Crews of small submersibles need to bring a tool to different places around one point on the hull, by hand and without unbolting anything. The product is a hollow, right-angled swivel arm with a lever latch. It turns on one sealed joint at the hull and carries the tool at its open end. Air from the host reaches the tool through the arm.

The arm works in sea water and is also handled in air on deck. Let go between latched positions, it must stay where it is. The swivel must be greased, and the passage vented, with the arm on the host. The tool's earth lead ends on the arm; the host's earth strap ends on the fixed part.

The maker is a small marine-equipment firm with general machining, sheet-metal, welding and assembly shops. It buys castings, forgings, mouldings, heat treatment, grinding, coatings and catalogue parts.

| Item | Target or limit |
|---|---|
| Volume | 200 a year |
| Reach, swivel axis to tool face | at least 290 mm |
| Envelope, lever lifted | 410 × 200 × 140 mm |
| Mass | at most 3 kg |
| Tool held unlatched, in air | 2 kg |
| Load at open end, latched | 100 N, in the swing or along the swivel axis |
| Swing play at open end, latched | at most 1 mm |
| Latched positions | full turn, steps of 60° or less, the same for all four ways of bolting on |
| Force to swing, tool weight apart | at most 40 N at open end |
| Lever | works with at most 20 N, survives 150 N |
| Passage | 18 mm clear, 3 bar; seals hold from either side |
| Host wall | recess 76 × 3 mm, four M6 on an 87 mm circle |
| Host's rotary union | on a 40 f7 journal ending 28 mm behind the wall's face; 4 mm drive pin at 7.5 mm; M36 × 1 nut |
| Tool | M50 × 1.5 male, with a 50 × 2 O-ring |

The designer's answer:

## What 100 N at the open end does

I set the reach at 324 mm. The rated 100 N then gives 100 × 0.324 = 32.4 N m. In the swing direction the latch takes it as torque. Along the swivel axis the bearings take it as tilt.

Unlatched in air, the tool gives 2 × 9.81 × 0.324 = 6.4 N m. The arm's own weight adds about 1.6 N m by estimate, so about 8 N m must be held by friction. The 40 N swing limit caps that friction at 40 × 0.324 = 13 N m.

## Choices that shape the arm

| Question | Chosen | Alternative | Why it loses |
|---|---|---|---|
| Holding the angle | wedge bolt in notches, plus a light brake | brake alone | a brake that holds 100 N at the end takes 100 N to swing; the limit is 40 N |
| Bolt shape | wedge, 6° a side | parallel pin | 1 mm at the end is 0.08 mm at the bolt's 25.4 mm radius; play in its bush takes 0.06 mm, leaving 0.02 mm for the notch |
| Arm body | cored casting | milled from solid | a 340 × 90 × 85 mm block weighs 7 kg for a piece of about 1 kg, and the bent passage still has to be bored |
| Swivel seals | X-rings in closed grooves | single lip seals | a lip seal holds pressure from one side only |

## A short swivel with a hole through it

A hollow steel spindle screws into the elbow and runs through the fixed housing to become the 40 mm journal. Two 61908 bearings stand 17 mm apart, centre to centre. Tilt loads each with 32.4 / 0.017 = 1.9 kN. A load in the swing is worse: the latch answers it with 1,280 N, 45 mm from the far bearing, so the near one takes (1,280 × 45 − 100 × 79) / 17 = 2.9 kN. The brake's spring adds up to 1.7 kN along the axis. These stand against a catalogue static rating of about 10 kN in ordinary bearing steel.

The spindle's weakest section is its O-ring groove, 30 mm outside and 25 mm inside. Its section modulus is 1,370 mm³, so the tilt gives 24 MPa, and the brake's spring adds at most 1,740 / 216 mm² = 8 MPa. Screwing the spindle home adds a pull there too; its torque is still to be set. A dog-point screw enters a groove that runs all round the spindle, so it locks wherever the thread stops.

An X-ring stands at each end of the bearing pair. Grease enters between the bearings and leaves at a relief valve.

## Latching without play

Four ways of bolting on call for a number of notches divisible by four. Four notches give 90° steps, so eight is the least that meets 60°.

The bolt takes 32.4 / 0.0254 = 1,280 N. It leaves its bush 3.6 mm from the middle of the contact, so a 6.96 mm round sees 1,280 × 3.6 / 33 = 140 MPa. Plate and bolt are hardened 420. The wedge rises at tan 6° = 0.105, below the friction of dry steel, so load does not lift it. The wedge therefore gets no grease.

The spring rate is about 2.4 N/mm. It pushes with 18 N seated and 36 N after 7.4 mm of travel. The 39 mm crank and a lever tip 102 mm from the pivot turn that into 7 to 14 N at the hand.

## Staying put when unlatched

A disc spring presses a steel disc, which turns with the arm, on a phenolic lining keyed to the notch plate. By estimate, 1,460 N × 0.3 × 0.0235 m = 10.3 N m, and the seals' drag adds 0.9 N m. That exceeds the 8 N m of arm and tool. It also exceeds the 14 × 0.265 = 3.7 N m that lifting the lever puts on the swivel, so the hand's pull alone does not jam the bolt. With the arm turned over and a 2 kg tool on it in air, weight and pull add up to 11.7 N m, so the other hand has to carry the arm. Whether that suits the crews is still to be asked of the buyer. A warning printed over the paint must say so, on the tube beside the lever and on the side away from the hull, where it shows either way up; it isn't in the model yet.

A disc spring 1 mm thick would press with 1,300 N and hold 9 N m. The 1 N m then to spare over arm and tool is too little for a load that can drop on someone, and shims would hardly raise it, as that spring is near its peak load. So the disc spring is 1.2 mm thick, and each arm is shimmed until swinging takes 33 to 36 N at the open end, seal drag included: 33 × 0.324 = 10.7 N m, a third more than the 8 N m. The tenth left below 40 N is for friction that changes in use.

The usual shim is 0.2 mm. From 0.1 to 0.5 mm of shim the spring gives about 1,330 to 1,740 N, which suits a friction of 0.25 to 0.33. A brake disc of 2 mm leaves room for this. On the usual shim, 0.2 mm of lining wear takes a fifth off the spring's load and leaves 0.8 × 9.8 + 0.9 = 8.7 N m; on 0.1 mm it leaves 0.76 × 9.8 + 0.9 = 8.3 N m. With no shim it would leave only 0.68 × 9.8 + 0.9 = 7.6 N m, and the tool would sink. So each arm gets at least 0.1 mm, and a lining that grips too hard for that is changed. The swing force is measured again at each service, and the arm is shimmed afresh once it is below 30 N. A lining that has lost 0.3 mm is changed, as the heads of the plate's screws lie only 0.35 mm below its new face.

The lining must stay dry. A U-ring under the swivel collar, a washer under the neck plug, O-rings at rod and cover, and sealant on the lock screw keep the sea out.

## The lever against its stop

At full lift the lever's heel lands on a machined pad, about 7 mm from the pivot line. A 150 N pull makes 150 × 102 / 7 = 2.2 kN there and 2.3 kN at the pivot. Two acetal bushes, each bearing over 9 × 7 mm, see 18 MPa on average. The lever's 7 mm blade sees about 50 MPa where it starts to deepen toward the hub.

## Pieces and how they are made

At 200 a year, sand casting suits the three hollow or curved bodies. The rest comes from bar, plate, tube, sheet and wire.

| Pieces | Material | Process | What it asks of the shape |
|---|---|---|---|
| Arm, housing, lever | A356, T6 | sand cast, machined, hard anodised, painted; the arm's warning to be printed | 1.5° draft, mostly 2 to 3 mm stock on machined faces; the arm's core has three prints, and the lid closes the third |
| Lid, crank, guide | 6061-T6 | milled, anodised, painted | two or three holdings |
| End collar, end ring, swivel collar, seal carrier, rod cover | 6061-T6 | turned, anodised, some painted | seal lead-ins or grooves |
| Spindle, rod | 316 | turned, ground | plain ground lands |
| Cross shaft, neck plug, stub nut, rod end, rod collar, spring seat | 316 | turned, some milled, some painted | thread reliefs on plug and seat |
| Notch plate | 420 | laser cut, milled, hardened | flanks open to the rim |
| Latch bolt | 420 | turned, milled, hardened, ground | plain cylinder |
| Brake disc; lining | 316; phenolic | laser cut | flat outlines |
| Port nipple, cap | C360 brass | turned, milled | thread reliefs on the nipple |
| Pivot and rod bushes; bolt bush | acetal; phosphor bronze | turned | press fits; the bolt bush is reamed in place |
| Latch spring; bonding tail | 304; copper | coiled, painted; bent | – |

Bearings, seals, disc spring, shims, retaining ring, clip, screws, lock nut, pins, valves, washers and keeper chain are bought.

## Air, earth and the open end

The arm has no cable of its own. The passage is tightest in the elbow, about 18.5 mm between the lid's spigot and the spindle's edge. At 3 bar the end collar is pushed out with 0.3 × π/4 × 57² = 770 N, shared by three cone-point screws in dimples. A purge valve vents the passage. A copper tail on the guide takes the tool's earth lead, and an M3 screw on the housing takes the host's strap.

## Building it and getting back in

1. Fit plate pins, first X-ring, spindle with bearings, seal carrier and retaining ring to the housing. Add neck seal, notch plate and grease fittings.
2. Press bushes and brake pins into the arm, and the swivel collar onto it. Ream the bolt's bush through the neck plug's hole, then lay in shim, brake spring and disc.
3. Lay the lining on the plate, slide the arm on, and screw the spindle home by the slots in its end. This loads the brake. Measure the swing force, and change the shims under the spring until it is 33 to 36 N at 324 mm; at the arm's bare mouth, 299 mm out, that reads 36 to 39 N. Fit lock screw, neck plug, drive pin and stub nut.
4. Build guide, rod, bolt, cover and spring on the bench and fit them as one unit. Add lever, shaft and crank.
5. Fit lid, purge valve, end collar and end ring.

With the lever gear released, the latch unit comes off while the arm stays on its spindle.

## Check against the brief

| Target | Verdict |
|---|---|
| 200 a year | met; the castings need patterns and core boxes, and no piece needs a permanent mould or press tool |
| Reach | met, 324 against 290 mm |
| Envelope | met, about 370 × 173 × 123 mm in 410 × 200 × 140 mm |
| Mass | about 2.5 kg by estimate; to be weighed |
| Hold 2 kg | at least 10.7 against 8 N m, seal drag included, with a new lining and the tool's centre at the open end; a centre 50 mm further out asks for 9 N m, and 0.2 mm of lining wear leaves 8.7 N m on the usual shim and 8.3 N m on the thinnest, so the two together use up the margin: the buyer must say where the tool's centre lies, and one that far out needs fresh shims after less wear; the arm's own 1.6 N m must be weighed; to be tested, also on a worn lining |
| 100 N latched | bolt 140 MPa, spindle 32 MPa before tightening, bearings up to 2.9 kN; to be tested |
| Swing play | about 0.7 mm from the bolt's 0.04 mm in its bush; the bearings' clearance and fit in the housing come on top and must be worked out, and if they take over 0.25 mm the bush is reamed closer; to be tested |
| Positions | met, every 45° |
| Swing force | 33 to 36 N with seal drag, set by shims on each arm; to be tested |
| Lever, 20 N | 14 N plus seal drag with the bolt unloaded; missed if arm and tool lean on it with 8 / 0.0254 = 315 N, as a dry friction of 0.3 then asks for (315 × (0.3 − 0.105) + 18) × 39 / 102 = 30 N, and friction in the bush for more; this needs a longer lever and a steeper wedge, unless the buyer lets the other hand carry the arm; to be tested |
| Lever, 150 N | the acetal bushes would give first, with little in reserve at their edges; to be tested, and if they yield they need a stronger bearing plastic |
| Passage bore | met, about 18.5 against 18 mm, between machined faces |
| 3 bar, both ways | to be tested |
| Host and tool interfaces | met: register 75.95 × 3 mm, 6.6 mm holes on 87 mm; 40 f7 journal ending 28 mm behind the face, 4 mm pin at 7.5 mm, M36 × 1 nut; M50 × 1.5 thread with a 53 mm mouth for the O-ring |
| Greasing, venting and earth points | met; all reached from outside the wall |
| Sea water | to be tested |

Two trade-offs remain. Acetal keeps the steel shaft off the arm's aluminium but limits the lever's overload. The flange O-ring is held only by its stretch until the arm is bolted on.

design.py (build123d, millimetres) builds the pieces and their assembly, and ends with product, the parts list, where each made piece names the folder of its shop programs. Part 1 of 3:

FILE: design.py
import math
from functools import cache
from typing import NamedTuple

from build123d import *


# The arm's origin is the crossing of tube and swivel. X stations run along the tube toward the elbow, and
# S stations down the swivel axis (-y) toward the stub.
DRAFT = 1.5
STOCK, RIDGE = 2, 3  # on cast faces that are machined, and on drafted end faces at the parting
BLEND = 2.5
PRINT_LENGTH = 25
SLIDE = 0.05  # off the shaft of a pilot or running fit
PRESS, COLLAR_PRESS = 0.04, 0.09  # on a pressed bush or sleeve, and on the milled spigot under the swivel collar
EDGE = 0.5  # lead-in chamfers
TURNED_LEAD, STEEP_LEAD = 20, 30  # degrees of a seal's lead-in; the steep one is milled, or short of room
SEAL_GROOVE_W = 3  # for O-rings of 2 mm cord
PAYLOAD_KG = 2

# Tube
TUBE_D = 50
MOUTH_X = -299
FLARE = [(-130, TUBE_D / 2), (-165, 26), (-197, 28.5), (-228, 32.5), (-250, 35.3), (-274, 37), (MOUTH_X - RIDGE - 0.5, 36)]  # (x, radius)
CORE_THROAT = [(-5, 15), (-35, 15), (-65, 20), (-135, 20)]
CORE_FLARE = [(-170, 20.5), (-197, 23.3), (-228, 27.5), (-250, 30.3), (-270, 31.8)]
MOUTH_D, MOUTH_STEP = 59, 9  # wider than the collar's O-ring, which so passes the set screws' holes untouched
MOUTH_LEAD_D, MOUTH_SEAL_D, MOUTH_DEPTH = 58.6, 57, 19
SET_SCREW_IN, SET_SCREW_ANGLES, SET_SCREW_LENGTH, SET_SCREW_TIP, DIMPLE_D = 5, (0, 120, 240), 8, 0.4, 4.2  # cone points in dimples
PLATE_PAD_X, PLATE_PAD_LENGTH, PLATE_PAD_W, PLATE_PAD_Y = -71, 15, 12, 27
SIDE_PAD_AT, SIDE_PAD_D, SIDE_PAD_SLANT, SIDE_PAD_SLOT_TURN = (-209, -35), 22, 25, 110
DRIVER_SLOT = (1.5, 1.2)  # width and depth
PURGE_AT, PURGE_SLANT, PURGE_BOSS_D, PURGE_BOSS_LENGTH = (-186, 35), 10, 12, 52
PURGE_INNER_END = 58  # the boss runs on inside the tube, so that its hole breaks out squarely

# Open end
END_COLLAR_D, END_COLLAR_LENGTH, END_COLLAR_BORE = 65, 15, 48
DARK_RING, DARK_RING_GAP = (61, 2.5), 2  # an O-ring that keeps dirt from the joint; the one on the spigot is the seal
END_SPIGOT, END_SEAL_AT, COLLAR_SEAL = 18, 2.5, (54, 2)
END_THREAD, END_PITCH, END_RING_DEPTH, END_THREAD_DEPTH = 56, 1.5, 13, 5  # the ring bottoms in the collar; its thread begins 5 down
END_SEAL, END_SEAL_W, END_SEAL_BORE, END_LEAD_D = (54, 1.5), 2.5, 56.3, 57.5
END_RING_D, END_RING_LENGTH, END_RING_GAP, END_RING_MOUTH, END_RING_MOUTH_DEPTH = 58, 10, 0.2, 53, 6
TOOL_THREAD, TOOL_PITCH, TOOL_LEAD_D = 50, 1.5, 54.4  # M50 x 1.5 to EN 60423; the mouth takes the tool's 50 x 2 O-ring
HOOK_HOLE = (3, 2, 2.5)  # for a pin spanner: diameter, depth and place

# Elbow and lid
NECK_FLARE = [(26.5, 0), (28.5, -11), (32, -24), (34, -38)]  # (radius, y)
MITRE_BLEND = 9
LID_SLOPE = 35
LID_LENGTH, LID_WIDTH, LID_T = 86, 62, 4
SEAM, RIM_T, COVE = 4.5, 7, (5, 8)  # along the lid's normal; the cove's depth and width
OPENING_D, OPENING_DEPTH, LID_SPIGOT, DOME_D = 42, 3, 2, 37
LID_SCREW_PITCH, LID_SCREW_LENGTH, COUNTERSINK_D, LID_SCREW_SUNK = (56, 30), 10, 9.16, 0.1
LID_SEAL, LID_GROOVE_W, LID_GROOVE_DEPTH = (46, 2), 2.8, 1.5
LOCK_PAD_X, LOCK_PAD_S, LOCK_PAD_W = 39, 20, 16

# Spindle socket and latch chamber
SPINDLE_S, SOCKET_SEAL_S, PILOT_S, RECESS_S = 10.5, 17, 21.5, 27
SOCKET_THREAD, SOCKET_PITCH, SOCKET_TAP_S, SOCKET_CORE = 33, 1.5, 5, 27.5  # tapped through into the elbow
SPINDLE_SEAL, SOCKET_SEAL_D, SOCKET_LEAD_D = (30, 2), 33.2, 34.7
PILOT_D, RECESS_D = 38, 57
LOCK_S, LOCK_GROOVE_D, LOCK_GROOVE_W = 24, 35.6, 2.8  # the groove runs all round, so the screw meets it wherever the thread stops
LOCK_SCREW_LENGTH, LOCK_DOG = 12, (2.5, 2)
SPIGOT_D, SPIGOT_END_S = 64, 46.5

# Neck plug: it closes the hole through which the bolt's bush and its seat are reamed
NECK_PLUG_THREAD, NECK_PLUG_PITCH, NECK_PLUG_LENGTH, NECK_PLUG_HEAD = 10, 1, 10, (13, 2.5)
NECK_PLUG_CORE, NECK_PLUG_COLLAR, NECK_PLUG_RELIEF, NECK_WASHER = 9.1, 0.8, (8.4, 2), (10.2, 13.5, 1)  # the collar centres the washer

# Swivel collar
COLLAR_D, COLLAR_S, COLLAR_H = 70, 40.5, 12
COLLAR_LEAD_D = 65.5

# Housing
HOUSING_S, HOUSING_TOP_D, HOUSING_FOOT_D = 53, 71, 74
HOUSING_NECK_D, HOUSING_NECK_S, HOUSING_NECK_BORE, HOUSING_CORE = 56, 39, 39, (35, 58)
NECK_SEAL_H, SEAL_LIP, NECK_STEP_D, NECK_STEP_S = 4, 0.3, 61, 51  # a U-ring that keeps the sea from latch and brake
FLANGE_S, FLANGE_T, FLANGE_SIDE, FLANGE_CORNERS, FLANGE_TURN = 94, 4.8, 78, (6, 12), 30
FLANGE_PCD, FLANGE_HOLE_D, BOLT_SEAT_D, BOLT_SEAT_S = 87, 6.6, 12, 90.7  # for four M6 bolts of the host
REGISTER_D, REGISTER_H = 76, 3
FLANGE_SEAL, FLANGE_GROOVE_D, FLANGE_GROOVE_W, FLANGE_GROOVE_DEPTH = (67, 2), 73, 2.7, 1.5  # stretched into the register's end; it seals on the floor of the host's 76 x 3 recess
SIDE_LUG_X, SIDE_LUG_W, SIDE_LUG_S, SHORT_LUG_END_S, LUG_BLEND = 42, 18, 57, 85, 2
EARTH_R, EARTH_SEAT_D, EARTH_SEAT_S, EARTH_SCREW_LENGTH = 39, 7, 58, 6  # the screw for the host's earth strap
SCALLOP_D, SCALLOP_S = 17, 59
PORT_PAD_D, PORT_PAD_S, PORT_PAD_H = 25, 74, 38.5
PORT_R, PORT_S, PORT_SWING, PORT_RISE, PORT_FACE, PORT_BOSS_D = 27.5, 74, 34, 14, 20.5, 21
PORT_BOSS_FOOT = (4.5, 22, 70.5, 37)  # x, height over the parting, station and diameter of the boss's buried foot
PORT_THREAD, PORT_PITCH, PORT_THREAD_LENGTH = 13.157, 1.337, 9  # G1/4 to ISO 228
PORT_BORE, PORT_BORE_OFFSET = 3, 2.3  # off centre, so that it opens between the bearings
RELIEF_BOSS_D, RELIEF_FACE = 14, 38.5
CHAIN_POST_AT, CHAIN_POST_D, CHAIN_POST_H = (22, 80), 6, 37

# Swivel bearings and their seals
BEARING_BORE, BEARING_D, BEARING_W = 40, 62, 12  # 61908 to ISO 15
BEARING_PCD, BEARING_BALL, BEARING_RINGS = 51, 6.7, (47, 55)  # the rings' facing diameters
BEARING_S, BEARING_GAP, BEARING_K5 = 56, 5, 0.01
SHAFT_SHOULDER_D, BORE_SHOULDER_D, RING_RELIEF = 45, 57, 0.7
GALLERY_D, GALLERY_W = 63, 7
X_RING, GLAND_D, GLAND_W, GLAND_S, SEAL_BORE, SEAL_LEAD_S = 3.5, 46.2, 4, 49, 40.4, 46  # in closed grooves they hold pressure from either side
CARRIER_T, CARRIER_GLAND_AT = 7, 1.8
CARRIER_SEAL, CARRIER_GROOVE_D, CARRIER_GROOVE_W = (59, 1.5), 59.6, 2.1
CIRCLIP_BORE, CIRCLIP_T, CIRCLIP_GROOVE_D, CIRCLIP_GROOVE_W = 63, 2, 66, 2.15  # DIN 472, 63 x 2; the carrier's O-ring passes this bore untouched

# Spindle and stub
STUB_D, STUB_F7, STUB_END_S, SPINDLE_END_S = 40, 0.04, 122, 130  # 40 f7 to ISO 286
SPINDLE_BORE, SPINDLE_THROAT, SPINDLE_THROAT_S, STUB_LEAD_D = 28, 25, 66, 38.5
SPANNER_SLOT = (5, 3)  # across the spindle's end, to screw it home by
NUT_THREAD, NUT_PITCH = 36, 1
NUT_D, NUT_LENGTH, NUT_SLOT, NUT_SLOT_DEPTH, NUT_TURN = 41.5, 9, 5, 1.5, 45
NUT_DIMPLE_D, NUT_DIMPLE_AT, NUT_DIMPLE_ANGLE = 2.5, 3, 0
KEY_S, KEY_ANGLE, KEY_D, KEY_LENGTH, KEY_DEPTH = 101.5, 120, 4, 6, 3.5  # drives the host's rotary union, so its angle to the arm is free

# Notch plate; eight notches suit all four ways of bolting the flange on
PLATE_D, PLATE_T, NOTCHES, NOTCH_ROOT_R, NOTCH_CORNER = 55.6, 6, 8, 21.5, 1.25
PLATE_PCD, PLATE_SCREW_LENGTH, PLATE_PIN = 47.5, 12, (4, 14)
PLATE_PIN_PROUD, PLATE_PIN_DEPTH = 1.5, 7.5  # a punch that stops on the plate sets their height, below the lining's face

# Swivel brake: 1460 N on dry phenolic give 10.3 N m, and the seals add 0.9; arm and payload need 8 N m
# No grease goes into the chamber that it shares with the latch: the bolt's shank takes a dry film, and its wedge stays bare.
LINING_T, LINING_PLAY, LINING_HEAD_HOLE, LINING_SLOT_W = 2, 0.3, 6, 4.3
BRAKE_DISC_D, BRAKE_DISC_T, BRAKE_NOTCH_W = 56.4, 2, 3.3
BOLT_RELIEF_R, BOLT_RELIEF_W = 22, 6.5  # the disc clears the bolt here, also on a worn lining
BRAKE_PIN_R, BRAKE_PIN_ANGLES, BRAKE_PIN = 26.8, (80, -80), (3, 8)  # uneven, so that the disc fits only with its relief at the bolt
BRAKE_PIN_PROUD, BRAKE_PIN_DEPTH = 3.4, 5.2  # a punch that stops on the chamber's floor sets their height
BRAKE_SPRING, BRAKE_SPRING_FREE = (50, 38.5, 1.2), 2.5  # outside, bore, thickness
BRAKE_SHIM = (46, 38.5, 0.2)  # the usual one; 0.1 to 0.5 mm sets each arm's swing force

# Grease port
NIPPLE_HEX, NIPPLE_HEX_H, NIPPLE_BORE, VALVE_STEM = 17, 3.5, 5, 8
PORT_WASHER, VALVE_WASHER = (14, 18, 1.5), (6.5, 9.5, 1)  # DIN 7603 A: bore, outside, thickness
PORT_COLLAR = (13.8, 1.2)  # centres the washer
CAP_THREAD, CAP_PITCH, NIPPLE_NOSE, CAP_DISC_T, CAP_SQUEEZE = 14, 1, 10, 4, 0.6
CAP_D, CAP_LENGTH, CAP_FLUTES, CAP_FLUTE_D, CAP_FLUTE_DEPTH, CAP_GAP = 20, 15, 12, 3, 0.8, 0.5
CAP_GROOVE_D, CAP_GROOVE_AT, CAP_GROOVE_W = 17, 1.2, 1.5
LINK_WIRE, LINK_R, LINK_STRAIGHT, LINK_PITCH = 1.2, 1.7, 3, 5
CAP_EYE_BORE, CAP_EYE_TURN, POST_EYE_BORE, POST_EYE_TURN = 17.2, -105, 2.2, 90
CHAIN_SAG = 21

# Lever, shaft and crank
PIVOT_X, PIVOT_Z, SHAFT_D, LIFT = -163, 39, 9, 11
LUG_R, LUG_FOOT, LUG_SPAN, LUG_GAP, LUG_FACE, LUG_FACE_Z = 8.5, 30, 42, 24, 19.5, 21
HEEL_PAD_Z = 28
BUSH_D, BUSH_LENGTH, BUSH_FLANGE_D, BUSH_FLANGE_T = 11, 8.5, 14, 1.8
BUSH_PRESS, BUSH_PLAY = 0.06, 0.1
BUSH_LEAD_D, BUSH_LEAD = 9.9, 1.5  # eases the end that stands out of the lug, so that the shaft bears only inside it
LEVER_W, LEVER_T, HUB_D, HUB_W = 20, 7, 16, 21.7
LEVER_SPINE, LEVER_BENDS = [(0, 4), (-12, 4), (-68, 31), (-101, 6)], (25, 50)
ROOT_SLOPE, ROOT_LENGTH, ROOT_T, ROOT_DROP = 29, 52, 6, 7.9  # the blade deepens toward the hub, and its underside runs into the hub's round
BEAD_AT, BEAD_D = (-102, 5), 10
HEEL = [(0, -5), (8, -11.5), (12, -11), (12, -4), (6, 3)]
HUB_SCREW_Y, HUB_SCREW, SHAFT_FLAT = 7.5, (3, 4), (0.5, 4)  # a set screw on a flat, which turns the pin holes into line
LEVER_PIN_Y, LEVER_PIN_SLANT, PIN_D = -4, 15, 3  # slanted, so that it can be driven out under the blade
CRANK_Y, CRANK_T, CRANK_TIP_D, CRANK_STRAIGHT, FORK_GAP, FORK_DEPTH = 21.5, 7.5, 7, 6, 4, 6
SHAFT_HEAD, SHAFT_END_Y = (12, 2), -29

# Latch bolt: a wedge that seats without play and does not lift under load
BOLT_D, BOLT_PLAY, BOLT_TIP_X, BOLT_LENGTH, BOLT_TIP_W, BOLT_WEDGE = 7, 0.04, -23, 22, 5.8, 6
BOLT_STUD, BOLT_STUD_RELIEF = 7, (2.3, 1.2)
BOLT_BUSH_D, BOLT_BUSH_SEAT, BOLT_BUSH_NOSE, BOLT_BUSH_PRESS, BOLT_BUSH_BODY = 9, 17, 2, 0.03, 7  # once pressed in, it is reamed through the neck plug's hole
COVER_MOUTH, COVER_PLAY, COVER_LEAD_D, COVER_SEAL, COVER_SEAL_AT, COVER_SEAL_W = 11, 0.15, 11.7, (9, 1.2), 3.5, 1.7

# Latch rod and its guide; they are built up on the bench and go on as one unit
ROD_S, ROD_D, ROD_END_X, ROD_CLEAR = 34, 5, -155.5, 5.3
LAND_S, LAND_W, LAND_X, LAND_R = 25.5, 16, -187, 6  # the machined land under the latch
GUIDE_X, GUIDE_LENGTH, GUIDE_W, GUIDE_FOOT_T, GUIDE_D, GUIDE_BLEND = -127, 20, 48, 4, 17, 4.2
EYE_X, EYE_T, EYE_W, EYE_ARM_T, EAR_TIP = -153, 4, 15, 2, 14.5
GUIDE_SCREW_AT, GUIDE_PIN_AT, GUIDE_SCREW_SPAN, GUIDE_PIN = 13.5, 4.5, 37, (3, 8)
GUSSET_W, GUSSET_END, BOLT_BOSS_D = 22, (-33, 39.5), 12.5
CHANNEL_W, CHANNEL_S, CHANNEL_X, CHANNEL_R = 15, 26.5, -46, 2  # milled between the gussets, with round corners
COVER_D, COVER_GAP = 13, 0.4
COVER_BORE, COVER_SPIGOT = 6, 5.5
ROD_BUSH_D, ROD_BUSH_AT, ROD_BUSH_LENGTH = 9, 6, 8
ROD_SEAL, ROD_GLAND_D, ROD_GLAND_W = (5, 1.5), 7.5, 2
HEAD_D, HEAD_T, HEAD_GAP, TONGUE_H, TONGUE_T, TONGUE_END = 15, 3, 6.5, 7.5, 3.2, 4.5
STUD_D, STUD_LENGTH, LOCK_NUT_T = 3, 6.5, 1.5  # it sets the rod's length, and turns the wedge square to the notches
CLEVIS_D, CLEVIS_LENGTH, CLEVIS_SLOT = 3, 8, (3.1, 4.4)
SPRING_D, SPRING_WIRE, SPRING_COILS, SPRING_FREE = 9, 1, 7, 26
SEAT_D, SEAT_T, SEAT_FLATS, SEAT_SPIGOT_D, SEAT_SPIGOT = 13, 1.5, 11, 6.5, 3
SEAT_THREAD, SEAT_PITCH, SEAT_RELIEF = 10, 0.75, (8.9, 1.2)  # the spring goes in through this thread, and the seat then loads it
ROD_COLLAR_D, ROD_COLLAR_T, ROD_COLLAR_GAP = 12, 2.5, 1  # the gap lets the wedge, not the collar, end the stroke
CLIP_GROOVE_D, CLIP_D, CLIP_T = 4, 9, 0.7  # DIN 6799
TAIL_D, TAIL_SCREW_Z, TAIL_HOOK_R = 1.5, 10, 1.9
TAIL_WASHER = (2.2, 5, 0.3)  # ISO 7089: bore, outside, thickness; it covers the hook

# Worked out from the sizes above
AXIS_HEIGHT = (FLANGE_SIDE / 2 - FLANGE_CORNERS[1]) * math.sqrt(2) * math.cos(math.radians(FLANGE_TURN)) + FLANGE_CORNERS[1]
BOLT_X = BOLT_TIP_X - BOLT_LENGTH
ROD_LENGTH = BOLT_X - ROD_END_X
ROD_TRAVEL = PIVOT_Z * math.sin(math.radians(LIFT))
ROD_COLLAR_X = GUIDE_X - ROD_COLLAR_GAP - ROD_COLLAR_T
SPRING_X = EYE_X + EYE_T
SPRING_FITTED = ROD_COLLAR_X - SPRING_X
COVER_LENGTH = CHANNEL_X - COVER_GAP - GUIDE_X - GUIDE_LENGTH
BEARING_STATIONS = (BEARING_S, BEARING_S + BEARING_W + BEARING_GAP)
GREASE_S = BEARING_S + BEARING_W + BEARING_GAP / 2
CARRIER_S = BEARING_STATIONS[1] + BEARING_W
CIRCLIP_S = CARRIER_S + CARRIER_T
PLATE_S = HOUSING_NECK_S - PLATE_T
BRAKE_DISC_S = PLATE_S - LINING_T - BRAKE_DISC_T
SHAFT_HEAD_Y = LUG_FACE + BUSH_FLANGE_T
CLEVIS_RISE = PIVOT_Z * (1 - math.cos(math.radians(LIFT)))
CRANK_SET = ROD_S - CRANK_T / 2 - CRANK_Y
PITCH = {2: 0.4, 3: 0.5, 4: 0.7, 6: 1}  # ISO metric coarse
CLEARANCE = {3: 3.4, 4: 4.5}


def slant(degrees):
    """The unit vector in the xy plane at that angle from +x."""
    return Vector(math.cos(math.radians(degrees)), math.sin(math.radians(degrees)), 0)


def ramp(d0, d1, degrees=TURNED_LEAD):
    """The length of a seal's lead-in from one diameter to another."""
    return abs(d1 - d0) / 2 / math.tan(math.radians(degrees))


X, Y, Z = Vector(1, 0, 0), Vector(0, 1, 0), Vector(0, 0, 1)
LID_NORMAL = slant(90 - LID_SLOPE)
LID_PLANE = Plane(LID_NORMAL * SEAM, x_dir=slant(-LID_SLOPE), z_dir=LID_NORMAL)
SIDE_PAD_PLANE = Plane((*SIDE_PAD_AT, 0), x_dir=slant(SIDE_PAD_SLANT), z_dir=slant(SIDE_PAD_SLANT - 90))
PURGE_PLANE = Plane((*PURGE_AT, 0), x_dir=Z, z_dir=slant(PURGE_SLANT))
PORT_WAY = slant(90 - PORT_SWING) * math.cos(math.radians(PORT_RISE)) - Z * math.sin(math.radians(PORT_RISE))
PORT_PLANE = Plane(Vector(0, PORT_R, PORT_S - HOUSING_S) + PORT_WAY * PORT_FACE, x_dir=slant(-PORT_SWING), z_dir=PORT_WAY)


class Drilling(NamedTuple):
    """A drilled hole: its mouth, its way in, and the drill's diameter and full depth; sink is the diameter of a 90 degree countersink."""

    at: Vector
    along: Vector
    d: float
    depth: float
    tap: float = 0
    tap_depth: float = 0
    pitch: float = 0
    sink: float = 0


def tapped(at, along, size, engaged, pitch=None, depth=None):
    """A tapped hole for a screw that goes in that far."""
    pitch = pitch or PITCH[size]
    tap_depth = round(engaged + 1.6 * pitch, 1)
    return Drilling(Vector(at), along, round(size - pitch, 2), depth or round(tap_depth + 1.7 * pitch, 1), size, tap_depth, pitch)


def drill(*holes):
    for hole in holes:
        with Locations(Plane(hole.at - hole.along * STOCK, z_dir=hole.along)):
            Cylinder(hole.d / 2, hole.depth + STOCK, align=(Align.CENTER, Align.CENTER, Align.MIN), mode=Mode.SUBTRACT)
            if hole.tap:
                Cylinder(hole.tap / 2, hole.tap_depth + STOCK, align=(Align.CENTER, Align.CENTER, Align.MIN), mode=Mode.SUBTRACT)
        if hole.sink:
            with Locations(Plane(hole.at - hole.along * EDGE, z_dir=hole.along)):
                Cone(hole.sink / 2 + EDGE, 0, hole.sink / 2 + EDGE, align=(Align.CENTER, Align.CENTER, Align.MIN), mode=Mode.SUBTRACT)


def driver_slot(face, length):
    with Locations(face):
        Box(length, DRIVER_SLOT[0], 2 * DRIVER_SLOT[1], mode=Mode.SUBTRACT)


def chamfered(outline, zero=0):
    """A turned outline of (diameter, station) or (diameter, station, chamfer), as plain corners measured from the station zero.
    A chamfer on the first or last corner runs off the end face."""
    corners, sign = [], lambda v: (v > 0) - (v < 0)
    for k, (d, s, *edge) in enumerate(outline):
        if not edge:
            corners.append((d, s - zero))
            continue
        for other in (outline[k - 1], outline[(k + 1) % len(outline)]):
            across = abs(other[1] - s) < 1e-6
            corners.append((d + 2 * edge[0] * sign(other[0] - d), s - zero) if across else (d, s - zero + edge[0] * sign(other[1] - s)))
    return corners


class Turned(NamedTuple):
    """The corners (diameter, z) of a turned piece's outside and bore, both in rising z."""

    outside: list
    bore: list


def turned(outside, bore=None, zero=0):
    bore = bore or [(0, outside[0][1]), (0, outside[-1][1])]
    corners, count = chamfered([*outside, *bore[::-1]], zero), sum(len(p) - 1 for p in outside)
    return Turned(corners[:count], corners[count:][::-1])


def half_section(shape, plane=Plane.XZ):
    with BuildSketch(plane) as section:
        with BuildLine():
            Polyline([(d / 2, z) for d, z in shape.outside + shape.bore[::-1]], close=True)
        make_face()
    return section.sketch


def outline(corners, plane=Plane.XY):
    with BuildSketch(plane) as sketch:
        with BuildLine():
            Polyline(corners, close=True)
        make_face()
    return sketch.sketch


def rectangle(x0, x1, y0, y1):
    return [(x0, y0), (x1, y0), (x1, y1), (x0, y1)]


def drafted(corners, width, edge=0, plane=Plane.XY):
    """A cast pad on the parting plane that narrows toward both flasks, rounded at the edges of its two flat faces."""
    with BuildPart() as pad:
        extrude(outline(corners, plane), width / 2, both=True, taper=DRAFT)
        if edge:
            flats = pad.faces().sort_by(Axis(plane.origin, plane.z_dir))
            fillet(flats[0].edges() + flats[-1].edges(), edge)
    return pad.part


def shed(ridge, outward, pull):
    """Drafts the end face of a casting both ways from a ridge on the parting."""
    for side in (1, -1):
        split(bisect_by=Plane(ridge, z_dir=outward + pull * side * math.tan(math.radians(DRAFT))), keep=Keep.BOTTOM)


# ---- Arm ----

MOUTH_R = FLARE[-1][1]
SET_SCREW_WAYS = [Vector(0, -slant(a).Y, slant(a).X) for a in (angle + 30 for angle in SET_SCREW_ANGLES)]
SET_SCREW_HOLES = [tapped(X * (MOUTH_X + SET_SCREW_IN) + way * (MOUTH_R + 1), -way, 4, 9) for way in SET_SCREW_WAYS]
LID_SCREW_SPOTS = [(u * LID_SCREW_PITCH[0] / 2, v * LID_SCREW_PITCH[1] / 2) for u, v in ((-1, -1), (1, -1), (1, 1), (-1, 1))]
LID_HOLES = [tapped(LID_PLANE.from_local_coords(spot), -LID_NORMAL, 4, LID_SCREW_LENGTH - LID_T) for spot in LID_SCREW_SPOTS]
GUIDE_HOLES = [tapped((GUIDE_X + GUIDE_SCREW_AT, -LAND_S, side * GUIDE_SCREW_SPAN / 2), Y, 4, 6) for side in (1, -1)]
GUIDE_PIN_HOLES = [Drilling(Vector(GUIDE_X + GUIDE_PIN_AT, -LAND_S, side * GUIDE_SCREW_SPAN / 2), Y, GUIDE_PIN[0], 4.5) for side in (1, -1)]
BRAKE_PIN_HOLES = [Drilling(Vector(spot.X, -RECESS_S, spot.Y), Y, BRAKE_PIN[0], BRAKE_PIN_DEPTH) for spot in (slant(a) * BRAKE_PIN_R for a in BRAKE_PIN_ANGLES)]
PURGE_HOLE = tapped(PURGE_PLANE.origin, -PURGE_PLANE.z_dir, 6, VALVE_STEM - VALVE_WASHER[2], depth=PURGE_INNER_END + 1)
BOLT_BUSH_HOLE = Drilling(Vector(LOCK_PAD_X, -ROD_S, 0), -X, BOLT_BUSH_D, LOCK_PAD_X - CHANNEL_X + 1)
NECK_PLUG_HOLE = Drilling(BOLT_BUSH_HOLE.at, -X, NECK_PLUG_CORE, 16, NECK_PLUG_THREAD, 13.5, NECK_PLUG_PITCH)
LOCK_HOLES = [Drilling(Vector(LOCK_PAD_X, -LOCK_S, 0), -X, CLEARANCE[4], 8), tapped((LOCK_PAD_X, -LOCK_S, 0), -X, 4, LOCK_PAD_X - PILOT_D / 2 + 1)]
PIVOT_HOLES = [Drilling(Vector(PIVOT_X, side * LUG_FACE, PIVOT_Z), -Y * side, BUSH_D, LUG_FACE, sink=BUSH_D + 2 * EDGE) for side in (-1, 1)]
SOCKET_SEAL_FLOOR_S = SOCKET_SEAL_S - EDGE
SOCKET = [  # (diameter, station) from the elbow outward
    (SOCKET_THREAD, SOCKET_TAP_S), (SOCKET_THREAD, SOCKET_SEAL_FLOOR_S),
    (SOCKET_SEAL_D, SOCKET_SEAL_FLOOR_S), (SOCKET_SEAL_D, PILOT_S - ramp(SOCKET_SEAL_D, SOCKET_LEAD_D, STEEP_LEAD)), (SOCKET_LEAD_D, PILOT_S),
    (PILOT_D, PILOT_S), (PILOT_D, RECESS_S, EDGE), (RECESS_D, RECESS_S), (RECESS_D, SPIGOT_END_S, EDGE)]
MOUTH = [  # (diameter, depth) from the floor outward
    (MOUTH_SEAL_D, MOUTH_DEPTH), (MOUTH_SEAL_D, MOUTH_STEP + ramp(MOUTH_SEAL_D, MOUTH_LEAD_D, STEEP_LEAD)), (MOUTH_LEAD_D, MOUTH_STEP), (MOUTH_D, MOUTH_STEP), (MOUTH_D, 0, EDGE)]
UNDERSIDE = Plane.XZ.rotated((180, 0, 0))


def pivot_lugs():
    with BuildPart() as lugs:
        with BuildSketch(Plane.XZ):
            with BuildLine():
                flank = JernArc((PIVOT_X + LUG_R * slant(10).X, PIVOT_Z + LUG_R * slant(10).Y), slant(100), LUG_R, 160)
                Polyline(flank @ 1, (PIVOT_X - LUG_FOOT / 2, 5), (PIVOT_X + LUG_FOOT / 2, 5), flank @ 0)
            make_face()
        extrude(amount=LUG_SPAN, both=True)
        lean = (PIVOT_Z + LUG_R) * math.tan(math.radians(DRAFT))
        top = PIVOT_Z + LUG_R + 1
        cheeks = [(LUG_SPAN / 2 + lean, 0), (LUG_SPAN / 2, top), (LUG_GAP / 2 - STOCK + lean / 2, top), (LUG_GAP / 2 - STOCK, HEEL_PAD_Z + STOCK)]
        extrude(outline(cheeks + [(-y, z) for y, z in cheeks[::-1]], Plane.YZ.offset(PIVOT_X)), LUG_FOOT, both=True, mode=Mode.INTERSECT)
    return lugs.part


def gusset():
    """The wedge between tube and neck, its flanks swept into the tube."""
    half, start = GUSSET_W / 2, GUIDE_X + GUIDE_LENGTH / 2
    wedge = [(start, -10), (start, 1 - LAND_S), (GUSSET_END[0], -GUSSET_END[1]), (-20, -GUSSET_END[1]), (-20, -10)]
    with BuildPart() as web:
        with BuildSketch(Plane.YZ.offset(start - 1)):
            with BuildLine():
                sweep_in = JernArc((1 - LAND_S, half), (1, 0), 2 * BLEND, 50)
                Polyline(sweep_in @ 1, (-12, half), (-12, 0), (-COLLAR_S - 1, 0), (-COLLAR_S - 1, half), sweep_in @ 0)
            make_face()
            mirror(about=Plane.XZ)
        extrude(amount=-start)
        add(drafted(wedge, 2 * GUSSET_W), mode=Mode.INTERSECT)
    return web.part


@cache
def arm_casting():
    """The outside of the raw casting, parted at z = 0."""
    neck_end, (neck_top_r, _), (neck_r, _) = -SPIGOT_END_S - RIDGE - 0.5, NECK_FLARE[0], NECK_FLARE[-1]
    with BuildPart() as casting:
        with BuildSketch(UNDERSIDE):
            with BuildLine():
                Spline(FLARE, tangents=[(-1, 0), (-1, -0.07)])
                Polyline(FLARE[-1], (FLARE[-1][0], 0), (0, 0), (0, TUBE_D / 2), FLARE[0])
            make_face()
        revolve(axis=Axis.X)
        with BuildSketch():
            with BuildLine():
                Spline((neck_top_r, 45), (neck_top_r, 20), *NECK_FLARE, (neck_r, neck_end))
                Polyline((neck_r, neck_end), (0, neck_end), (0, 45), (neck_top_r, 45))
            make_face()
        revolve(axis=Axis.Y)
        fillet(casting.edges(Select.NEW), MITRE_BLEND)
        split(bisect_by=LID_PLANE.offset(-1), keep=Keep.BOTTOM)

        add(pivot_lugs())
        fillet(casting.edges(Select.NEW), BLEND)
        for plane, d, length in ((SIDE_PAD_PLANE, SIDE_PAD_D, 20), (PURGE_PLANE, PURGE_BOSS_D, PURGE_BOSS_LENGTH)):
            with Locations(plane.offset(STOCK)):
                Cylinder(d / 2, length, align=(Align.CENTER, Align.CENTER, Align.MAX))
            fillet(casting.edges(Select.NEW), BLEND)
            with Locations(plane.offset(STOCK)):
                Cone(d / 2, 0, 0.5, align=(Align.CENTER, Align.CENTER, Align.MIN))
        add(drafted(rectangle(PLATE_PAD_X - PLATE_PAD_LENGTH / 2, PLATE_PAD_X + PLATE_PAD_LENGTH / 2, 15, PLATE_PAD_Y), PLATE_PAD_W, 1))
        fillet(casting.edges(Select.NEW), 1.5)

        for height, less in ((-RIM_T - COVE[0], COVE[1]), (-RIM_T, 0), (RIDGE + 0.5, 0)):
            with BuildSketch(LID_PLANE.offset(height)):
                Ellipse(LID_LENGTH / 2 - less, LID_WIDTH / 2 - less)
        loft(ruled=True)
        for end, outward in ((X * MOUTH_X, -X), (-Y * SPIGOT_END_S, -Y), (LID_PLANE.origin, LID_NORMAL)):
            shed(end + outward * RIDGE, outward, Z)

        add(gusset())
        add(drafted(rectangle(GUIDE_X, GUIDE_X + GUIDE_LENGTH, -LAND_S - STOCK, 0), GUIDE_W, 1))
        add(drafted([(LAND_X + LAND_W / 2, -15), (LAND_X + LAND_W / 2, -TUBE_D / 2), (LAND_X + LAND_W, -LAND_S - STOCK), (GUIDE_X + 5, -LAND_S - STOCK + 0.3), (GUIDE_X + 5, -15)], LAND_W))
        with Locations(Plane((CHANNEL_X - STOCK, -ROD_S, 0), z_dir=-X)):
            Cylinder(BOLT_BOSS_D / 2, STOCK - CHANNEL_X - RECESS_D / 2, align=(Align.CENTER, Align.CENTER, Align.MAX))
            Cone(BOLT_BOSS_D / 2, 0, 0.5, align=(Align.CENTER, Align.CENTER, Align.MIN))
        add(drafted(rectangle(20, LOCK_PAD_X + STOCK, -COLLAR_S - STOCK, -LOCK_PAD_S), LOCK_PAD_W, 1))
    return casting.part


@cache
def arm_core():
    """The passage as cast, with its three prints."""
    mouth_r, recess_r, throat_r = MOUTH_SEAL_D / 2 - STOCK, RECESS_D / 2 - STOCK, SOCKET_CORE / 2
    print_x, print_s = MOUTH_X - PRINT_LENGTH, SPIGOT_END_S + PRINT_LENGTH
    with BuildPart() as core:
        with BuildSketch(UNDERSIDE):
            with BuildLine():
                Spline(CORE_THROAT[-1], *CORE_FLARE, tangents=[(-1, 0), (-1, 0)])
                Polyline(CORE_FLARE[-1], (MOUTH_X + MOUTH_DEPTH + STOCK, mouth_r), (print_x, mouth_r), (print_x - 2, 0), (CORE_THROAT[0][0], 0), *CORE_THROAT)
            make_face()
        revolve(axis=Axis.X)
        with Locations(PURGE_PLANE):
            Cylinder(PURGE_BOSS_D / 2 - 1, PURGE_INNER_END, align=(Align.CENTER, Align.CENTER, Align.MAX), mode=Mode.SUBTRACT)
        with BuildSketch() as neck:
            add(outline([(0, -5), (throat_r, -5), (throat_r, -RECESS_S - STOCK), (recess_r, -RECESS_S - STOCK - 1), (recess_r, -print_s), (0, -print_s - 2)]))
            fillet(neck.vertices().group_by(Axis.X)[-1].sort_by(Axis.Y)[-1], BLEND)
        revolve(axis=Axis.Y)
        with BuildSketch(Plane(origin=(0, 0, 0), x_dir=LID_PLANE.x_dir)):
            with BuildLine():
                CenterArc((0, 0), DOME_D / 2, -90, 90)
                Polyline((DOME_D / 2, 0), (DOME_D / 2, SEAM + PRINT_LENGTH), (0, SEAM + PRINT_LENGTH + 2), (0, -DOME_D / 2))
            make_face()
        revolve(axis=Axis((0, 0, 0), LID_NORMAL))
    return core.part


@cache
def make_arm():
    with BuildPart() as arm:
        add(arm_casting())
        add(arm_core(), mode=Mode.SUBTRACT)

        # Swivel end: spigot for the collar, latch chamber and spindle socket
        far = SPIGOT_END_S + 10
        steps = [(0, SOCKET_TAP_S), *SOCKET, (SPIGOT_D + COLLAR_PRESS, SPIGOT_END_S, EDGE), (SPIGOT_D + COLLAR_PRESS, COLLAR_S), (100, COLLAR_S), (100, far), (0, far)]
        revolve(outline([(d / 2, -s) for d, s in chamfered(steps)]), Axis.Y, mode=Mode.SUBTRACT)
        extrude(outline(rectangle(LOCK_PAD_X, LOCK_PAD_X + 10, -far, 1 - LOCK_PAD_S)), LOCK_PAD_W, both=True, mode=Mode.SUBTRACT)

        # Open end
        mouth = [(0, MOUTH_DEPTH), *MOUTH, (100, 0), (100, -10), (0, -10)]
        revolve(outline([(MOUTH_X + depth, d / 2) for d, depth in chamfered(mouth)]), Axis.X, mode=Mode.SUBTRACT)

        # Lid seat and the two bosses
        for plane, d in ((LID_PLANE, LID_LENGTH + 20), (SIDE_PAD_PLANE, SIDE_PAD_D + 1), (PURGE_PLANE, PURGE_BOSS_D + 1)):
            with BuildSketch(plane):
                Circle(d / 2)
            extrude(amount=2 * STOCK, mode=Mode.SUBTRACT)
        with BuildSketch(LID_PLANE):
            Circle(OPENING_D / 2)
        extrude(amount=-OPENING_DEPTH, mode=Mode.SUBTRACT)
        driver_slot(SIDE_PAD_PLANE.location * Rot(0, 0, SIDE_PAD_SLOT_TURN), SIDE_PAD_D + 4)

        # Land for the latch, and the channel for the rod's cover
        with BuildSketch(Plane.XZ.offset(LAND_S)):
            with Locations((LAND_X, 0)):
                RectangleRounded(GUIDE_X + GUIDE_LENGTH - LAND_X, LAND_W + 2 * STOCK, LAND_R, align=(Align.MIN, Align.CENTER))
            Polygon(*rectangle(GUIDE_X - 1, GUIDE_X + GUIDE_LENGTH + 1, -GUIDE_W, GUIDE_W), align=None)
        extrude(amount=20, mode=Mode.SUBTRACT)
        with BuildSketch(Plane.XZ.offset(CHANNEL_S)):
            with Locations((CHANNEL_X, 0)):
                RectangleRounded(CHANNEL_X - GUIDE_X, CHANNEL_W, CHANNEL_R, align=(Align.MAX, Align.CENTER))
        extrude(amount=20, mode=Mode.SUBTRACT)

        # Gap for the lever, whose floor stops its heel, and the faces for the bushes' flanges
        for y0, y1, floor in ((-LUG_GAP / 2, LUG_GAP / 2, HEEL_PAD_Z), (LUG_FACE, LUG_SPAN, LUG_FACE_Z), (-LUG_SPAN, -LUG_FACE, LUG_FACE_Z)):
            extrude(outline(rectangle(PIVOT_X - LUG_FOOT / 2, PIVOT_X + LUG_FOOT / 2, y0, y1), Plane.XY.offset(floor)), 30, Z, mode=Mode.SUBTRACT)
        drill(*PIVOT_HOLES, BOLT_BUSH_HOLE, NECK_PLUG_HOLE, PURGE_HOLE, *LOCK_HOLES, *BRAKE_PIN_HOLES, *GUIDE_HOLES, *GUIDE_PIN_HOLES, *LID_HOLES, *SET_SCREW_HOLES)
    return arm.part


def make_lid():
    """z = 0 is the seam."""
    with BuildPart() as lid:
        with BuildSketch():
            Ellipse(LID_LENGTH / 2, LID_WIDTH / 2)
        extrude(amount=LID_T)
        chamfer(lid.edges().group_by(Axis.Z)[-1], 2 * EDGE)
        with BuildSketch():
            Circle((OPENING_D - 2 * SLIDE) / 2)
        extrude(amount=-LID_SPIGOT)
        chamfer(lid.edges().group_by(Axis.Z)[0], EDGE)
        with BuildSketch():
            Circle(LID_SEAL[0] / 2 + LID_GROOVE_W)
            Circle(LID_SEAL[0] / 2, mode=Mode.SUBTRACT)
        extrude(amount=LID_GROOVE_DEPTH, mode=Mode.SUBTRACT)
        with Locations(*[(u, v, LID_T) for u, v in LID_SCREW_SPOTS]):
            CounterSinkHole(CLEARANCE[4] / 2, COUNTERSINK_D / 2, counter_sink_angle=90)
    return lid.part


# ---- Open end; z runs outward from the face on which each piece seats ----

END_FLOOR_Z, END_THREAD_Z = END_COLLAR_LENGTH - END_RING_DEPTH, END_COLLAR_LENGTH - END_THREAD_DEPTH
END_RELIEF_D, END_RELIEF = END_THREAD + 0.4, (END_FLOOR_Z, END_FLOOR_Z + 2 * END_PITCH)
COLLAR_SEAL_Z = END_SEAL_AT - END_SPIGOT
END_COLLAR = turned(
    [(MOUTH_SEAL_D - 2 * SLIDE, -END_SPIGOT, EDGE), (MOUTH_SEAL_D - 2 * SLIDE, EDGE - MOUTH_STEP), (MOUTH_D - SLIDE, EDGE - MOUTH_STEP, 0.3), (MOUTH_D - SLIDE, 0),
     (DARK_RING[0], 0), (DARK_RING[0], DARK_RING_GAP), (END_COLLAR_D, DARK_RING_GAP, 0.2), (END_COLLAR_D, END_COLLAR_LENGTH, 0.8)],
    [(END_COLLAR_BORE, -END_SPIGOT, EDGE), (END_COLLAR_BORE, END_FLOOR_Z), (END_RELIEF_D, END_FLOOR_Z), (END_RELIEF_D, END_RELIEF[1]), (END_THREAD, END_RELIEF[1]),
     (END_THREAD, END_THREAD_Z), (END_SEAL_BORE, END_THREAD_Z), (END_SEAL_BORE, END_COLLAR_LENGTH - ramp(END_SEAL_BORE, END_LEAD_D)), (END_LEAD_D, END_COLLAR_LENGTH)])
DIMPLES = [Drilling(out * (MOUTH_D - SLIDE) / 2 - Z * SET_SCREW_IN, -out, 1.5, DIMPLE_D / 2, sink=DIMPLE_D) for out in (Vector(way.Z, way.Y, 0) for way in SET_SCREW_WAYS)]
TOOL_SEAT_Z = END_RING_LENGTH - END_RING_MOUTH_DEPTH
END_RING = turned(
    [(END_THREAD, -END_RING_DEPTH, 1), (END_THREAD, -END_THREAD_DEPTH), (END_SEAL[0], -END_THREAD_DEPTH), (END_SEAL[0], END_SEAL_W - END_THREAD_DEPTH),
     (END_SEAL_BORE - 2 * SLIDE, END_SEAL_W - END_THREAD_DEPTH), (END_SEAL_BORE - 2 * SLIDE, END_RING_GAP), (END_RING_D, END_RING_GAP), (END_RING_D, END_RING_LENGTH, EDGE)],
    [(TOOL_THREAD, -END_RING_DEPTH), (TOOL_THREAD, TOOL_SEAT_Z), (END_RING_MOUTH, TOOL_SEAT_Z), (END_RING_MOUTH, END_RING_LENGTH - ramp(END_RING_MOUTH, TOOL_LEAD_D)), (TOOL_LEAD_D, END_RING_LENGTH)])
END_RING_HOLE = Drilling(Vector(-END_RING_D / 2, 0, HOOK_HOLE[2]), X, *HOOK_HOLE[:2])


def groove(d, z, width, to_d):
    revolve(outline(rectangle(d / 2, to_d / 2, z, z + width), Plane.XZ), Axis.Z, mode=Mode.SUBTRACT)


def make_end_collar():
    with BuildPart() as collar:
        revolve(half_section(END_COLLAR), Axis.Z)
        groove(COLLAR_SEAL[0], COLLAR_SEAL_Z, SEAL_GROOVE_W, MOUTH_D)
        drill(*DIMPLES)
    return collar.part


def make_end_ring():
    with BuildPart() as ring:
        revolve(half_section(END_RING), Axis.Z)
        drill(END_RING_HOLE)
    return ring.part


# ---- Swivel; z runs toward the stub from each piece's upper face, and y is the product's z ----

SWIVEL_COLLAR = turned(
    [(COLLAR_D, 0, EDGE), (COLLAR_D, COLLAR_H, EDGE)],
    [(SPIGOT_D, 0, EDGE), (SPIGOT_D, COLLAR_H - ramp(SPIGOT_D, COLLAR_LEAD_D, STEEP_LEAD)), (COLLAR_LEAD_D, COLLAR_H)])


def make_swivel_collar():
    with BuildPart() as collar:
        revolve(half_section(SWIVEL_COLLAR), Axis.Z)
    return collar.part


REGISTER_S = FLANGE_S + REGISTER_H
NECK_LEAD_D, BORE_LEAD_S = HOUSING_NECK_D - 3 * EDGE, CIRCLIP_S - EDGE
HOUSING = turned(  # the faces that are turned
    [(NECK_LEAD_D, HOUSING_NECK_S), (HOUSING_NECK_D, HOUSING_NECK_S + ramp(NECK_LEAD_D, HOUSING_NECK_D, STEEP_LEAD)), (HOUSING_NECK_D, NECK_STEP_S), (NECK_STEP_D, NECK_STEP_S),
     (NECK_STEP_D, HOUSING_S), (120, HOUSING_S), (120, FLANGE_S), (REGISTER_D - SLIDE, FLANGE_S), (REGISTER_D - SLIDE, REGISTER_S, 0.3)],
    [(HOUSING_NECK_BORE, HOUSING_NECK_S, EDGE), (HOUSING_NECK_BORE, SEAL_LEAD_S), (SEAL_BORE, SEAL_LEAD_S), (SEAL_BORE, BEARING_S - RING_RELIEF, 0.3), (BORE_SHOULDER_D, BEARING_S - RING_RELIEF),
     (BORE_SHOULDER_D, BEARING_S), (BEARING_D, BEARING_S), (BEARING_D, BORE_LEAD_S - ramp(BEARING_D, CIRCLIP_BORE)), (CIRCLIP_BORE, BORE_LEAD_S), (CIRCLIP_BORE, REGISTER_S, EDGE)], HOUSING_S)
HOUSING_GROOVES = [  # (bore, floor, z, width): for the X-ring, the grease and the retaining ring
    (SEAL_BORE, GLAND_D, GLAND_S - HOUSING_S, GLAND_W), (BEARING_D, GALLERY_D, GREASE_S - GALLERY_W / 2 - HOUSING_S, GALLERY_W), (CIRCLIP_BORE, CIRCLIP_GROOVE_D, CIRCLIP_S - HOUSING_S, CIRCLIP_GROOVE_W)]
NOTCH_ANGLES = [k * 360 / NOTCHES for k in range(NOTCHES)]
PLATE_SCREW_SPOTS = [slant(a + 180 / NOTCHES) * PLATE_PCD / 2 for a in NOTCH_ANGLES[::2]]
PLATE_PIN_SPOTS = [slant(a + 180 / NOTCHES) * PLATE_PCD / 2 for a in NOTCH_ANGLES[1::2]]
NECK_TOP = Z * (HOUSING_NECK_S - HOUSING_S)
PLATE_HOLES = [tapped(NECK_TOP + spot, Z, 3, PLATE_SCREW_LENGTH - PLATE_T) for spot in PLATE_SCREW_SPOTS]
PLATE_PIN_HOLES = [Drilling(NECK_TOP + spot, Z, PLATE_PIN[0], PLATE_PIN_DEPTH) for spot in PLATE_PIN_SPOTS]
BOLT_SPOTS = [slant(FLANGE_TURN + a) * FLANGE_PCD / 2 for a in range(0, 360, 90)]
EARTH_HOLE = tapped((-EARTH_R, 0, EARTH_SEAT_S - HOUSING_S), Z, 3, EARTH_SCREW_LENGTH)
PORT_HOLES = [Drilling(PORT_PLANE.origin, -PORT_WAY, 11.8, 11.7, PORT_THREAD, 9.6, PORT_PITCH), Drilling(PORT_PLANE.from_local_coords((0, PORT_BORE_OFFSET)), -PORT_WAY, PORT_BORE, PORT_FACE)]
RELIEF_HOLE = tapped((0, -RELIEF_FACE, GREASE_S - HOUSING_S), Y, 6, RELIEF_FACE - GALLERY_D / 2 + 0.5)
CHAIN_HOLE = tapped((CHAIN_POST_AT[0], CHAIN_POST_H, CHAIN_POST_AT[1] - HOUSING_S), -Y, 2, 6 - LINK_WIRE)


FLANGE_REACH = slant(FLANGE_TURN) * (FLANGE_SIDE / 2 - FLANGE_CORNERS[0]) * math.sqrt(2) + X * FLANGE_CORNERS[0]  # its farthest point along the parting
FLANGE_TOP_S = FLANGE_S - FLANGE_T
FLANGE_EDGE_S = FLANGE_TOP_S - 1.5  # the edge is milled this far


def flange_outline(s):
    with BuildSketch(Plane.XY.offset(s - HOUSING_S).rotated((0, 0, FLANGE_TURN - 45))) as flange:
        Rectangle(FLANGE_SIDE, FLANGE_SIDE)
        for radius, sign in zip(FLANGE_CORNERS, (1, -1)):
            fillet([v for v in flange.vertices() if sign * v.X * v.Y > FLANGE_SIDE ** 2 / 4 - 1], radius)
    return flange.sketch

@cache
def housing_casting():
    """The outside of the raw casting, parted at y = 0."""
    neck_d, register_d = HOUSING_NECK_D + 2 * STOCK, REGISTER_D + 2 * STOCK
    with BuildPart() as casting:
        barrel = [(HOUSING_TOP_D, HOUSING_S - RIDGE - 1), (HOUSING_FOOT_D, FLANGE_S)]
        revolve(half_section(turned(barrel, zero=HOUSING_S), Plane.YZ), Axis.Z)
        for side, end in ((-1, SHORT_LUG_END_S), (1, FLANGE_TOP_S + 1)):
            add(drafted(rectangle(side * 28, side * SIDE_LUG_X, SIDE_LUG_S - HOUSING_S, end - HOUSING_S), SIDE_LUG_W, 1, Plane.XZ))
            fillet(casting.edges(Select.NEW), LUG_BLEND)
        shed(-Z * RIDGE, -Z, Y)
        for d, x, y, s in ((PORT_PAD_D, 0, PORT_PAD_H, PORT_PAD_S), (RELIEF_BOSS_D, 0, -RELIEF_FACE - STOCK, GREASE_S), (CHAIN_POST_D, CHAIN_POST_AT[0], CHAIN_POST_H, CHAIN_POST_AT[1])):
            with BuildSketch(Plane((x, y, s - HOUSING_S), z_dir=Y * -y)):
                Circle(d / 2)
            extrude(amount=15, taper=-4 * DRAFT)
        with BuildSketch(Plane.XZ.offset(2 - CHAIN_POST_H)):
            with Locations((CHAIN_POST_AT[0], CHAIN_POST_AT[1] - HOUSING_S)):
                SlotCenterPoint((-CHAIN_POST_D / 2, -CHAIN_POST_D / 2), (-0.5, -0.5), CHAIN_POST_D - 1)
        extrude(amount=10, taper=-4 * DRAFT)
        x, y, s, d = PORT_BOSS_FOOT
        with BuildSketch(Plane((x, y, s - HOUSING_S), x_dir=X, z_dir=Y)):
            Circle(d / 2)
        with BuildSketch(PORT_PLANE.offset(STOCK)):
            Circle(PORT_BOSS_D / 2)
        loft()
        with Locations(*[spot + Z * (SCALLOP_S - HOUSING_S) for spot in BOLT_SPOTS[1::2]]):
            Cylinder(SCALLOP_D / 2, FLANGE_S - SCALLOP_S, align=(Align.CENTER, Align.CENTER, Align.MIN), mode=Mode.SUBTRACT)

        with BuildPart():
            extrude(flange_outline(FLANGE_TOP_S - 2), FLANGE_T + RIDGE + 3, Z)
            lee = [(0, 0), (FLANGE_REACH.X + 0.6, 0), (FLANGE_REACH.X, FLANGE_REACH.Y), (0, FLANGE_REACH.Y)]  # filled, so that the corners draw
            for side in (1, -1):
                extrude(outline([(side * x, side * y) for x, y in lee], Plane.XY.offset(FLANGE_TOP_S - 2 - HOUSING_S)), FLANGE_T + RIDGE + 3, Z)
            shed(Z * (FLANGE_TOP_S - 1 - HOUSING_S), -Z, Y)
            shed(Z * (FLANGE_S + RIDGE - HOUSING_S), Z, Y)
        neck = [(neck_d, HOUSING_NECK_S - RIDGE - 1), (neck_d, HOUSING_S - RIDGE - 1), (neck_d + 2 * RIDGE, HOUSING_S - 1)]
        for end in (neck, [(register_d, FLANGE_S), (register_d, REGISTER_S + RIDGE + 1)]):
            revolve(half_section(turned(end, zero=HOUSING_S)), Axis.Z)
        shed(Z * (HOUSING_NECK_S - RIDGE - HOUSING_S), -Z, Y)
        shed(Z * (REGISTER_S + RIDGE - HOUSING_S), Z, Y)
    return casting.part


def housing_core():
    """The stepped bore as cast, with a print at each end."""
    top, end = HOUSING_NECK_S - PRINT_LENGTH, REGISTER_S + PRINT_LENGTH
    steps = [(HOUSING_CORE[0], top), (HOUSING_CORE[0], BEARING_S + STOCK), (HOUSING_CORE[1], BEARING_S + STOCK + 1), (HOUSING_CORE[1], end)]
    with BuildPart() as core:
        revolve(half_section(turned(steps, [(0, top - 2), (0, end + 2)], HOUSING_S)), Axis.Z)
        fillet(core.edges().filter_by(GeomType.CIRCLE).group_by(Edge.radius)[-1].sort_by(Axis.Z)[0], BLEND)
    return core.part


@cache
def make_housing():
    with BuildPart() as housing:
        add(housing_casting())
        revolve(half_section(HOUSING), Axis.Z, mode=Mode.INTERSECT)
        with BuildSketch(Plane.XY.offset(FLANGE_EDGE_S - HOUSING_S)):
            Rectangle(2 * FLANGE_SIDE, 2 * FLANGE_SIDE)
            add(flange_outline(HOUSING_S), mode=Mode.SUBTRACT)
        extrude(amount=2 * FLANGE_T, mode=Mode.SUBTRACT)
        for bore, floor, z, width in HOUSING_GROOVES:
            groove(bore - 1, z, width, floor)
        groove(FLANGE_GROOVE_D - 2 * FLANGE_GROOVE_W, REGISTER_S - FLANGE_GROOVE_DEPTH - HOUSING_S, STOCK, FLANGE_GROOVE_D)
        with Locations(*[spot + Z * (BOLT_SEAT_S - HOUSING_S) for spot in BOLT_SPOTS]):
            Cylinder(FLANGE_HOLE_D / 2, 4 * FLANGE_T, mode=Mode.SUBTRACT)
            Cylinder(BOLT_SEAT_D / 2, FLANGE_T, align=(Align.CENTER, Align.CENTER, Align.MAX), mode=Mode.SUBTRACT)
        for plane, d in ((PORT_PLANE, PORT_BOSS_D + 5), (Plane(RELIEF_HOLE.at, z_dir=-Y), RELIEF_BOSS_D + 2), (Plane(EARTH_HOLE.at, z_dir=-Z), EARTH_SEAT_D)):
            with BuildSketch(plane):
                Circle(d / 2)
            extrude(amount=3 * STOCK, mode=Mode.SUBTRACT)
        drill(*PLATE_HOLES, *PLATE_PIN_HOLES, EARTH_HOLE, *PORT_HOLES, RELIEF_HOLE, CHAIN_HOLE)
    return housing.part


SPINDLE_D, SPINDLE_PILOT_D, BEARING_SEAT_D = STUB_D - STUB_F7, PILOT_D - STUB_F7, BEARING_BORE + BEARING_K5
SHOULDER_S = (BEARING_S + BEARING_W, BEARING_STATIONS[1])
NUT_RELIEF = (NUT_THREAD - 1.6 * NUT_PITCH, 2 * NUT_PITCH)  # diameter and width
SPINDLE = turned(
    [(SOCKET_THREAD, SPINDLE_S, 1), (SOCKET_THREAD, SOCKET_SEAL_S), (SPINDLE_SEAL[0], SOCKET_SEAL_S), (SPINDLE_SEAL[0], SOCKET_SEAL_S + SEAL_GROOVE_W),
     (SOCKET_SEAL_D - 2 * SLIDE, SOCKET_SEAL_S + SEAL_GROOVE_W), (SOCKET_SEAL_D - 2 * SLIDE, PILOT_S), (SPINDLE_PILOT_D, PILOT_S, 0.3), (SPINDLE_PILOT_D, SEAL_LEAD_S),
     (SPINDLE_D, SEAL_LEAD_S + ramp(SPINDLE_PILOT_D, SPINDLE_D)), (SPINDLE_D, BEARING_S - EDGE), (BEARING_SEAT_D, BEARING_S), (BEARING_SEAT_D, SHOULDER_S[0]),
     (SHAFT_SHOULDER_D, SHOULDER_S[0], 0.3), (SHAFT_SHOULDER_D, SHOULDER_S[1], 0.3), (BEARING_SEAT_D, SHOULDER_S[1]), (BEARING_SEAT_D, CARRIER_S), (SPINDLE_D, CARRIER_S + EDGE),
     (SPINDLE_D, STUB_END_S - ramp(STUB_LEAD_D, SPINDLE_D)), (STUB_LEAD_D, STUB_END_S), (NUT_RELIEF[0], STUB_END_S), (NUT_RELIEF[0], STUB_END_S + NUT_RELIEF[1]),
     (NUT_THREAD, STUB_END_S + NUT_RELIEF[1]), (NUT_THREAD, SPINDLE_END_S, 0.7)],
    [(SPINDLE_THROAT, SPINDLE_S, EDGE), (SPINDLE_THROAT, SPINDLE_THROAT_S), (SPINDLE_BORE, SPINDLE_THROAT_S + BLEND), (SPINDLE_BORE, SPINDLE_END_S, EDGE)], SPINDLE_S)
LOCK_GROOVE_Z = LOCK_S - LOCK_GROOVE_W / 2 - SPINDLE_S
KEY_HOLE = Drilling(slant(KEY_ANGLE) * SPINDLE_D / 2 + Z * (KEY_S - SPINDLE_S), -slant(KEY_ANGLE), KEY_D, KEY_DEPTH, sink=KEY_D + 2 * EDGE)  # countersunk, as an X-ring passes it


def make_spindle():
    with BuildPart() as spindle:
        revolve(half_section(SPINDLE), Axis.Z)
        groove(LOCK_GROOVE_D, LOCK_GROOVE_Z, LOCK_GROOVE_W, STUB_D)
        with Locations(Z * (SPINDLE_END_S - SPINDLE_S)):
            Box(2 * STUB_D, SPANNER_SLOT[0], 2 * SPANNER_SLOT[1], mode=Mode.SUBTRACT)
        drill(KEY_HOLE)
    return spindle.part


CARRIER = turned(
    [(BEARING_D - SLIDE, 0, 0.3), (BEARING_D - SLIDE, CARRIER_T, 0.3)], [(BORE_SHOULDER_D, 0), (BORE_SHOULDER_D, RING_RELIEF), (SEAL_BORE, RING_RELIEF), (SEAL_BORE, CARRIER_T)])
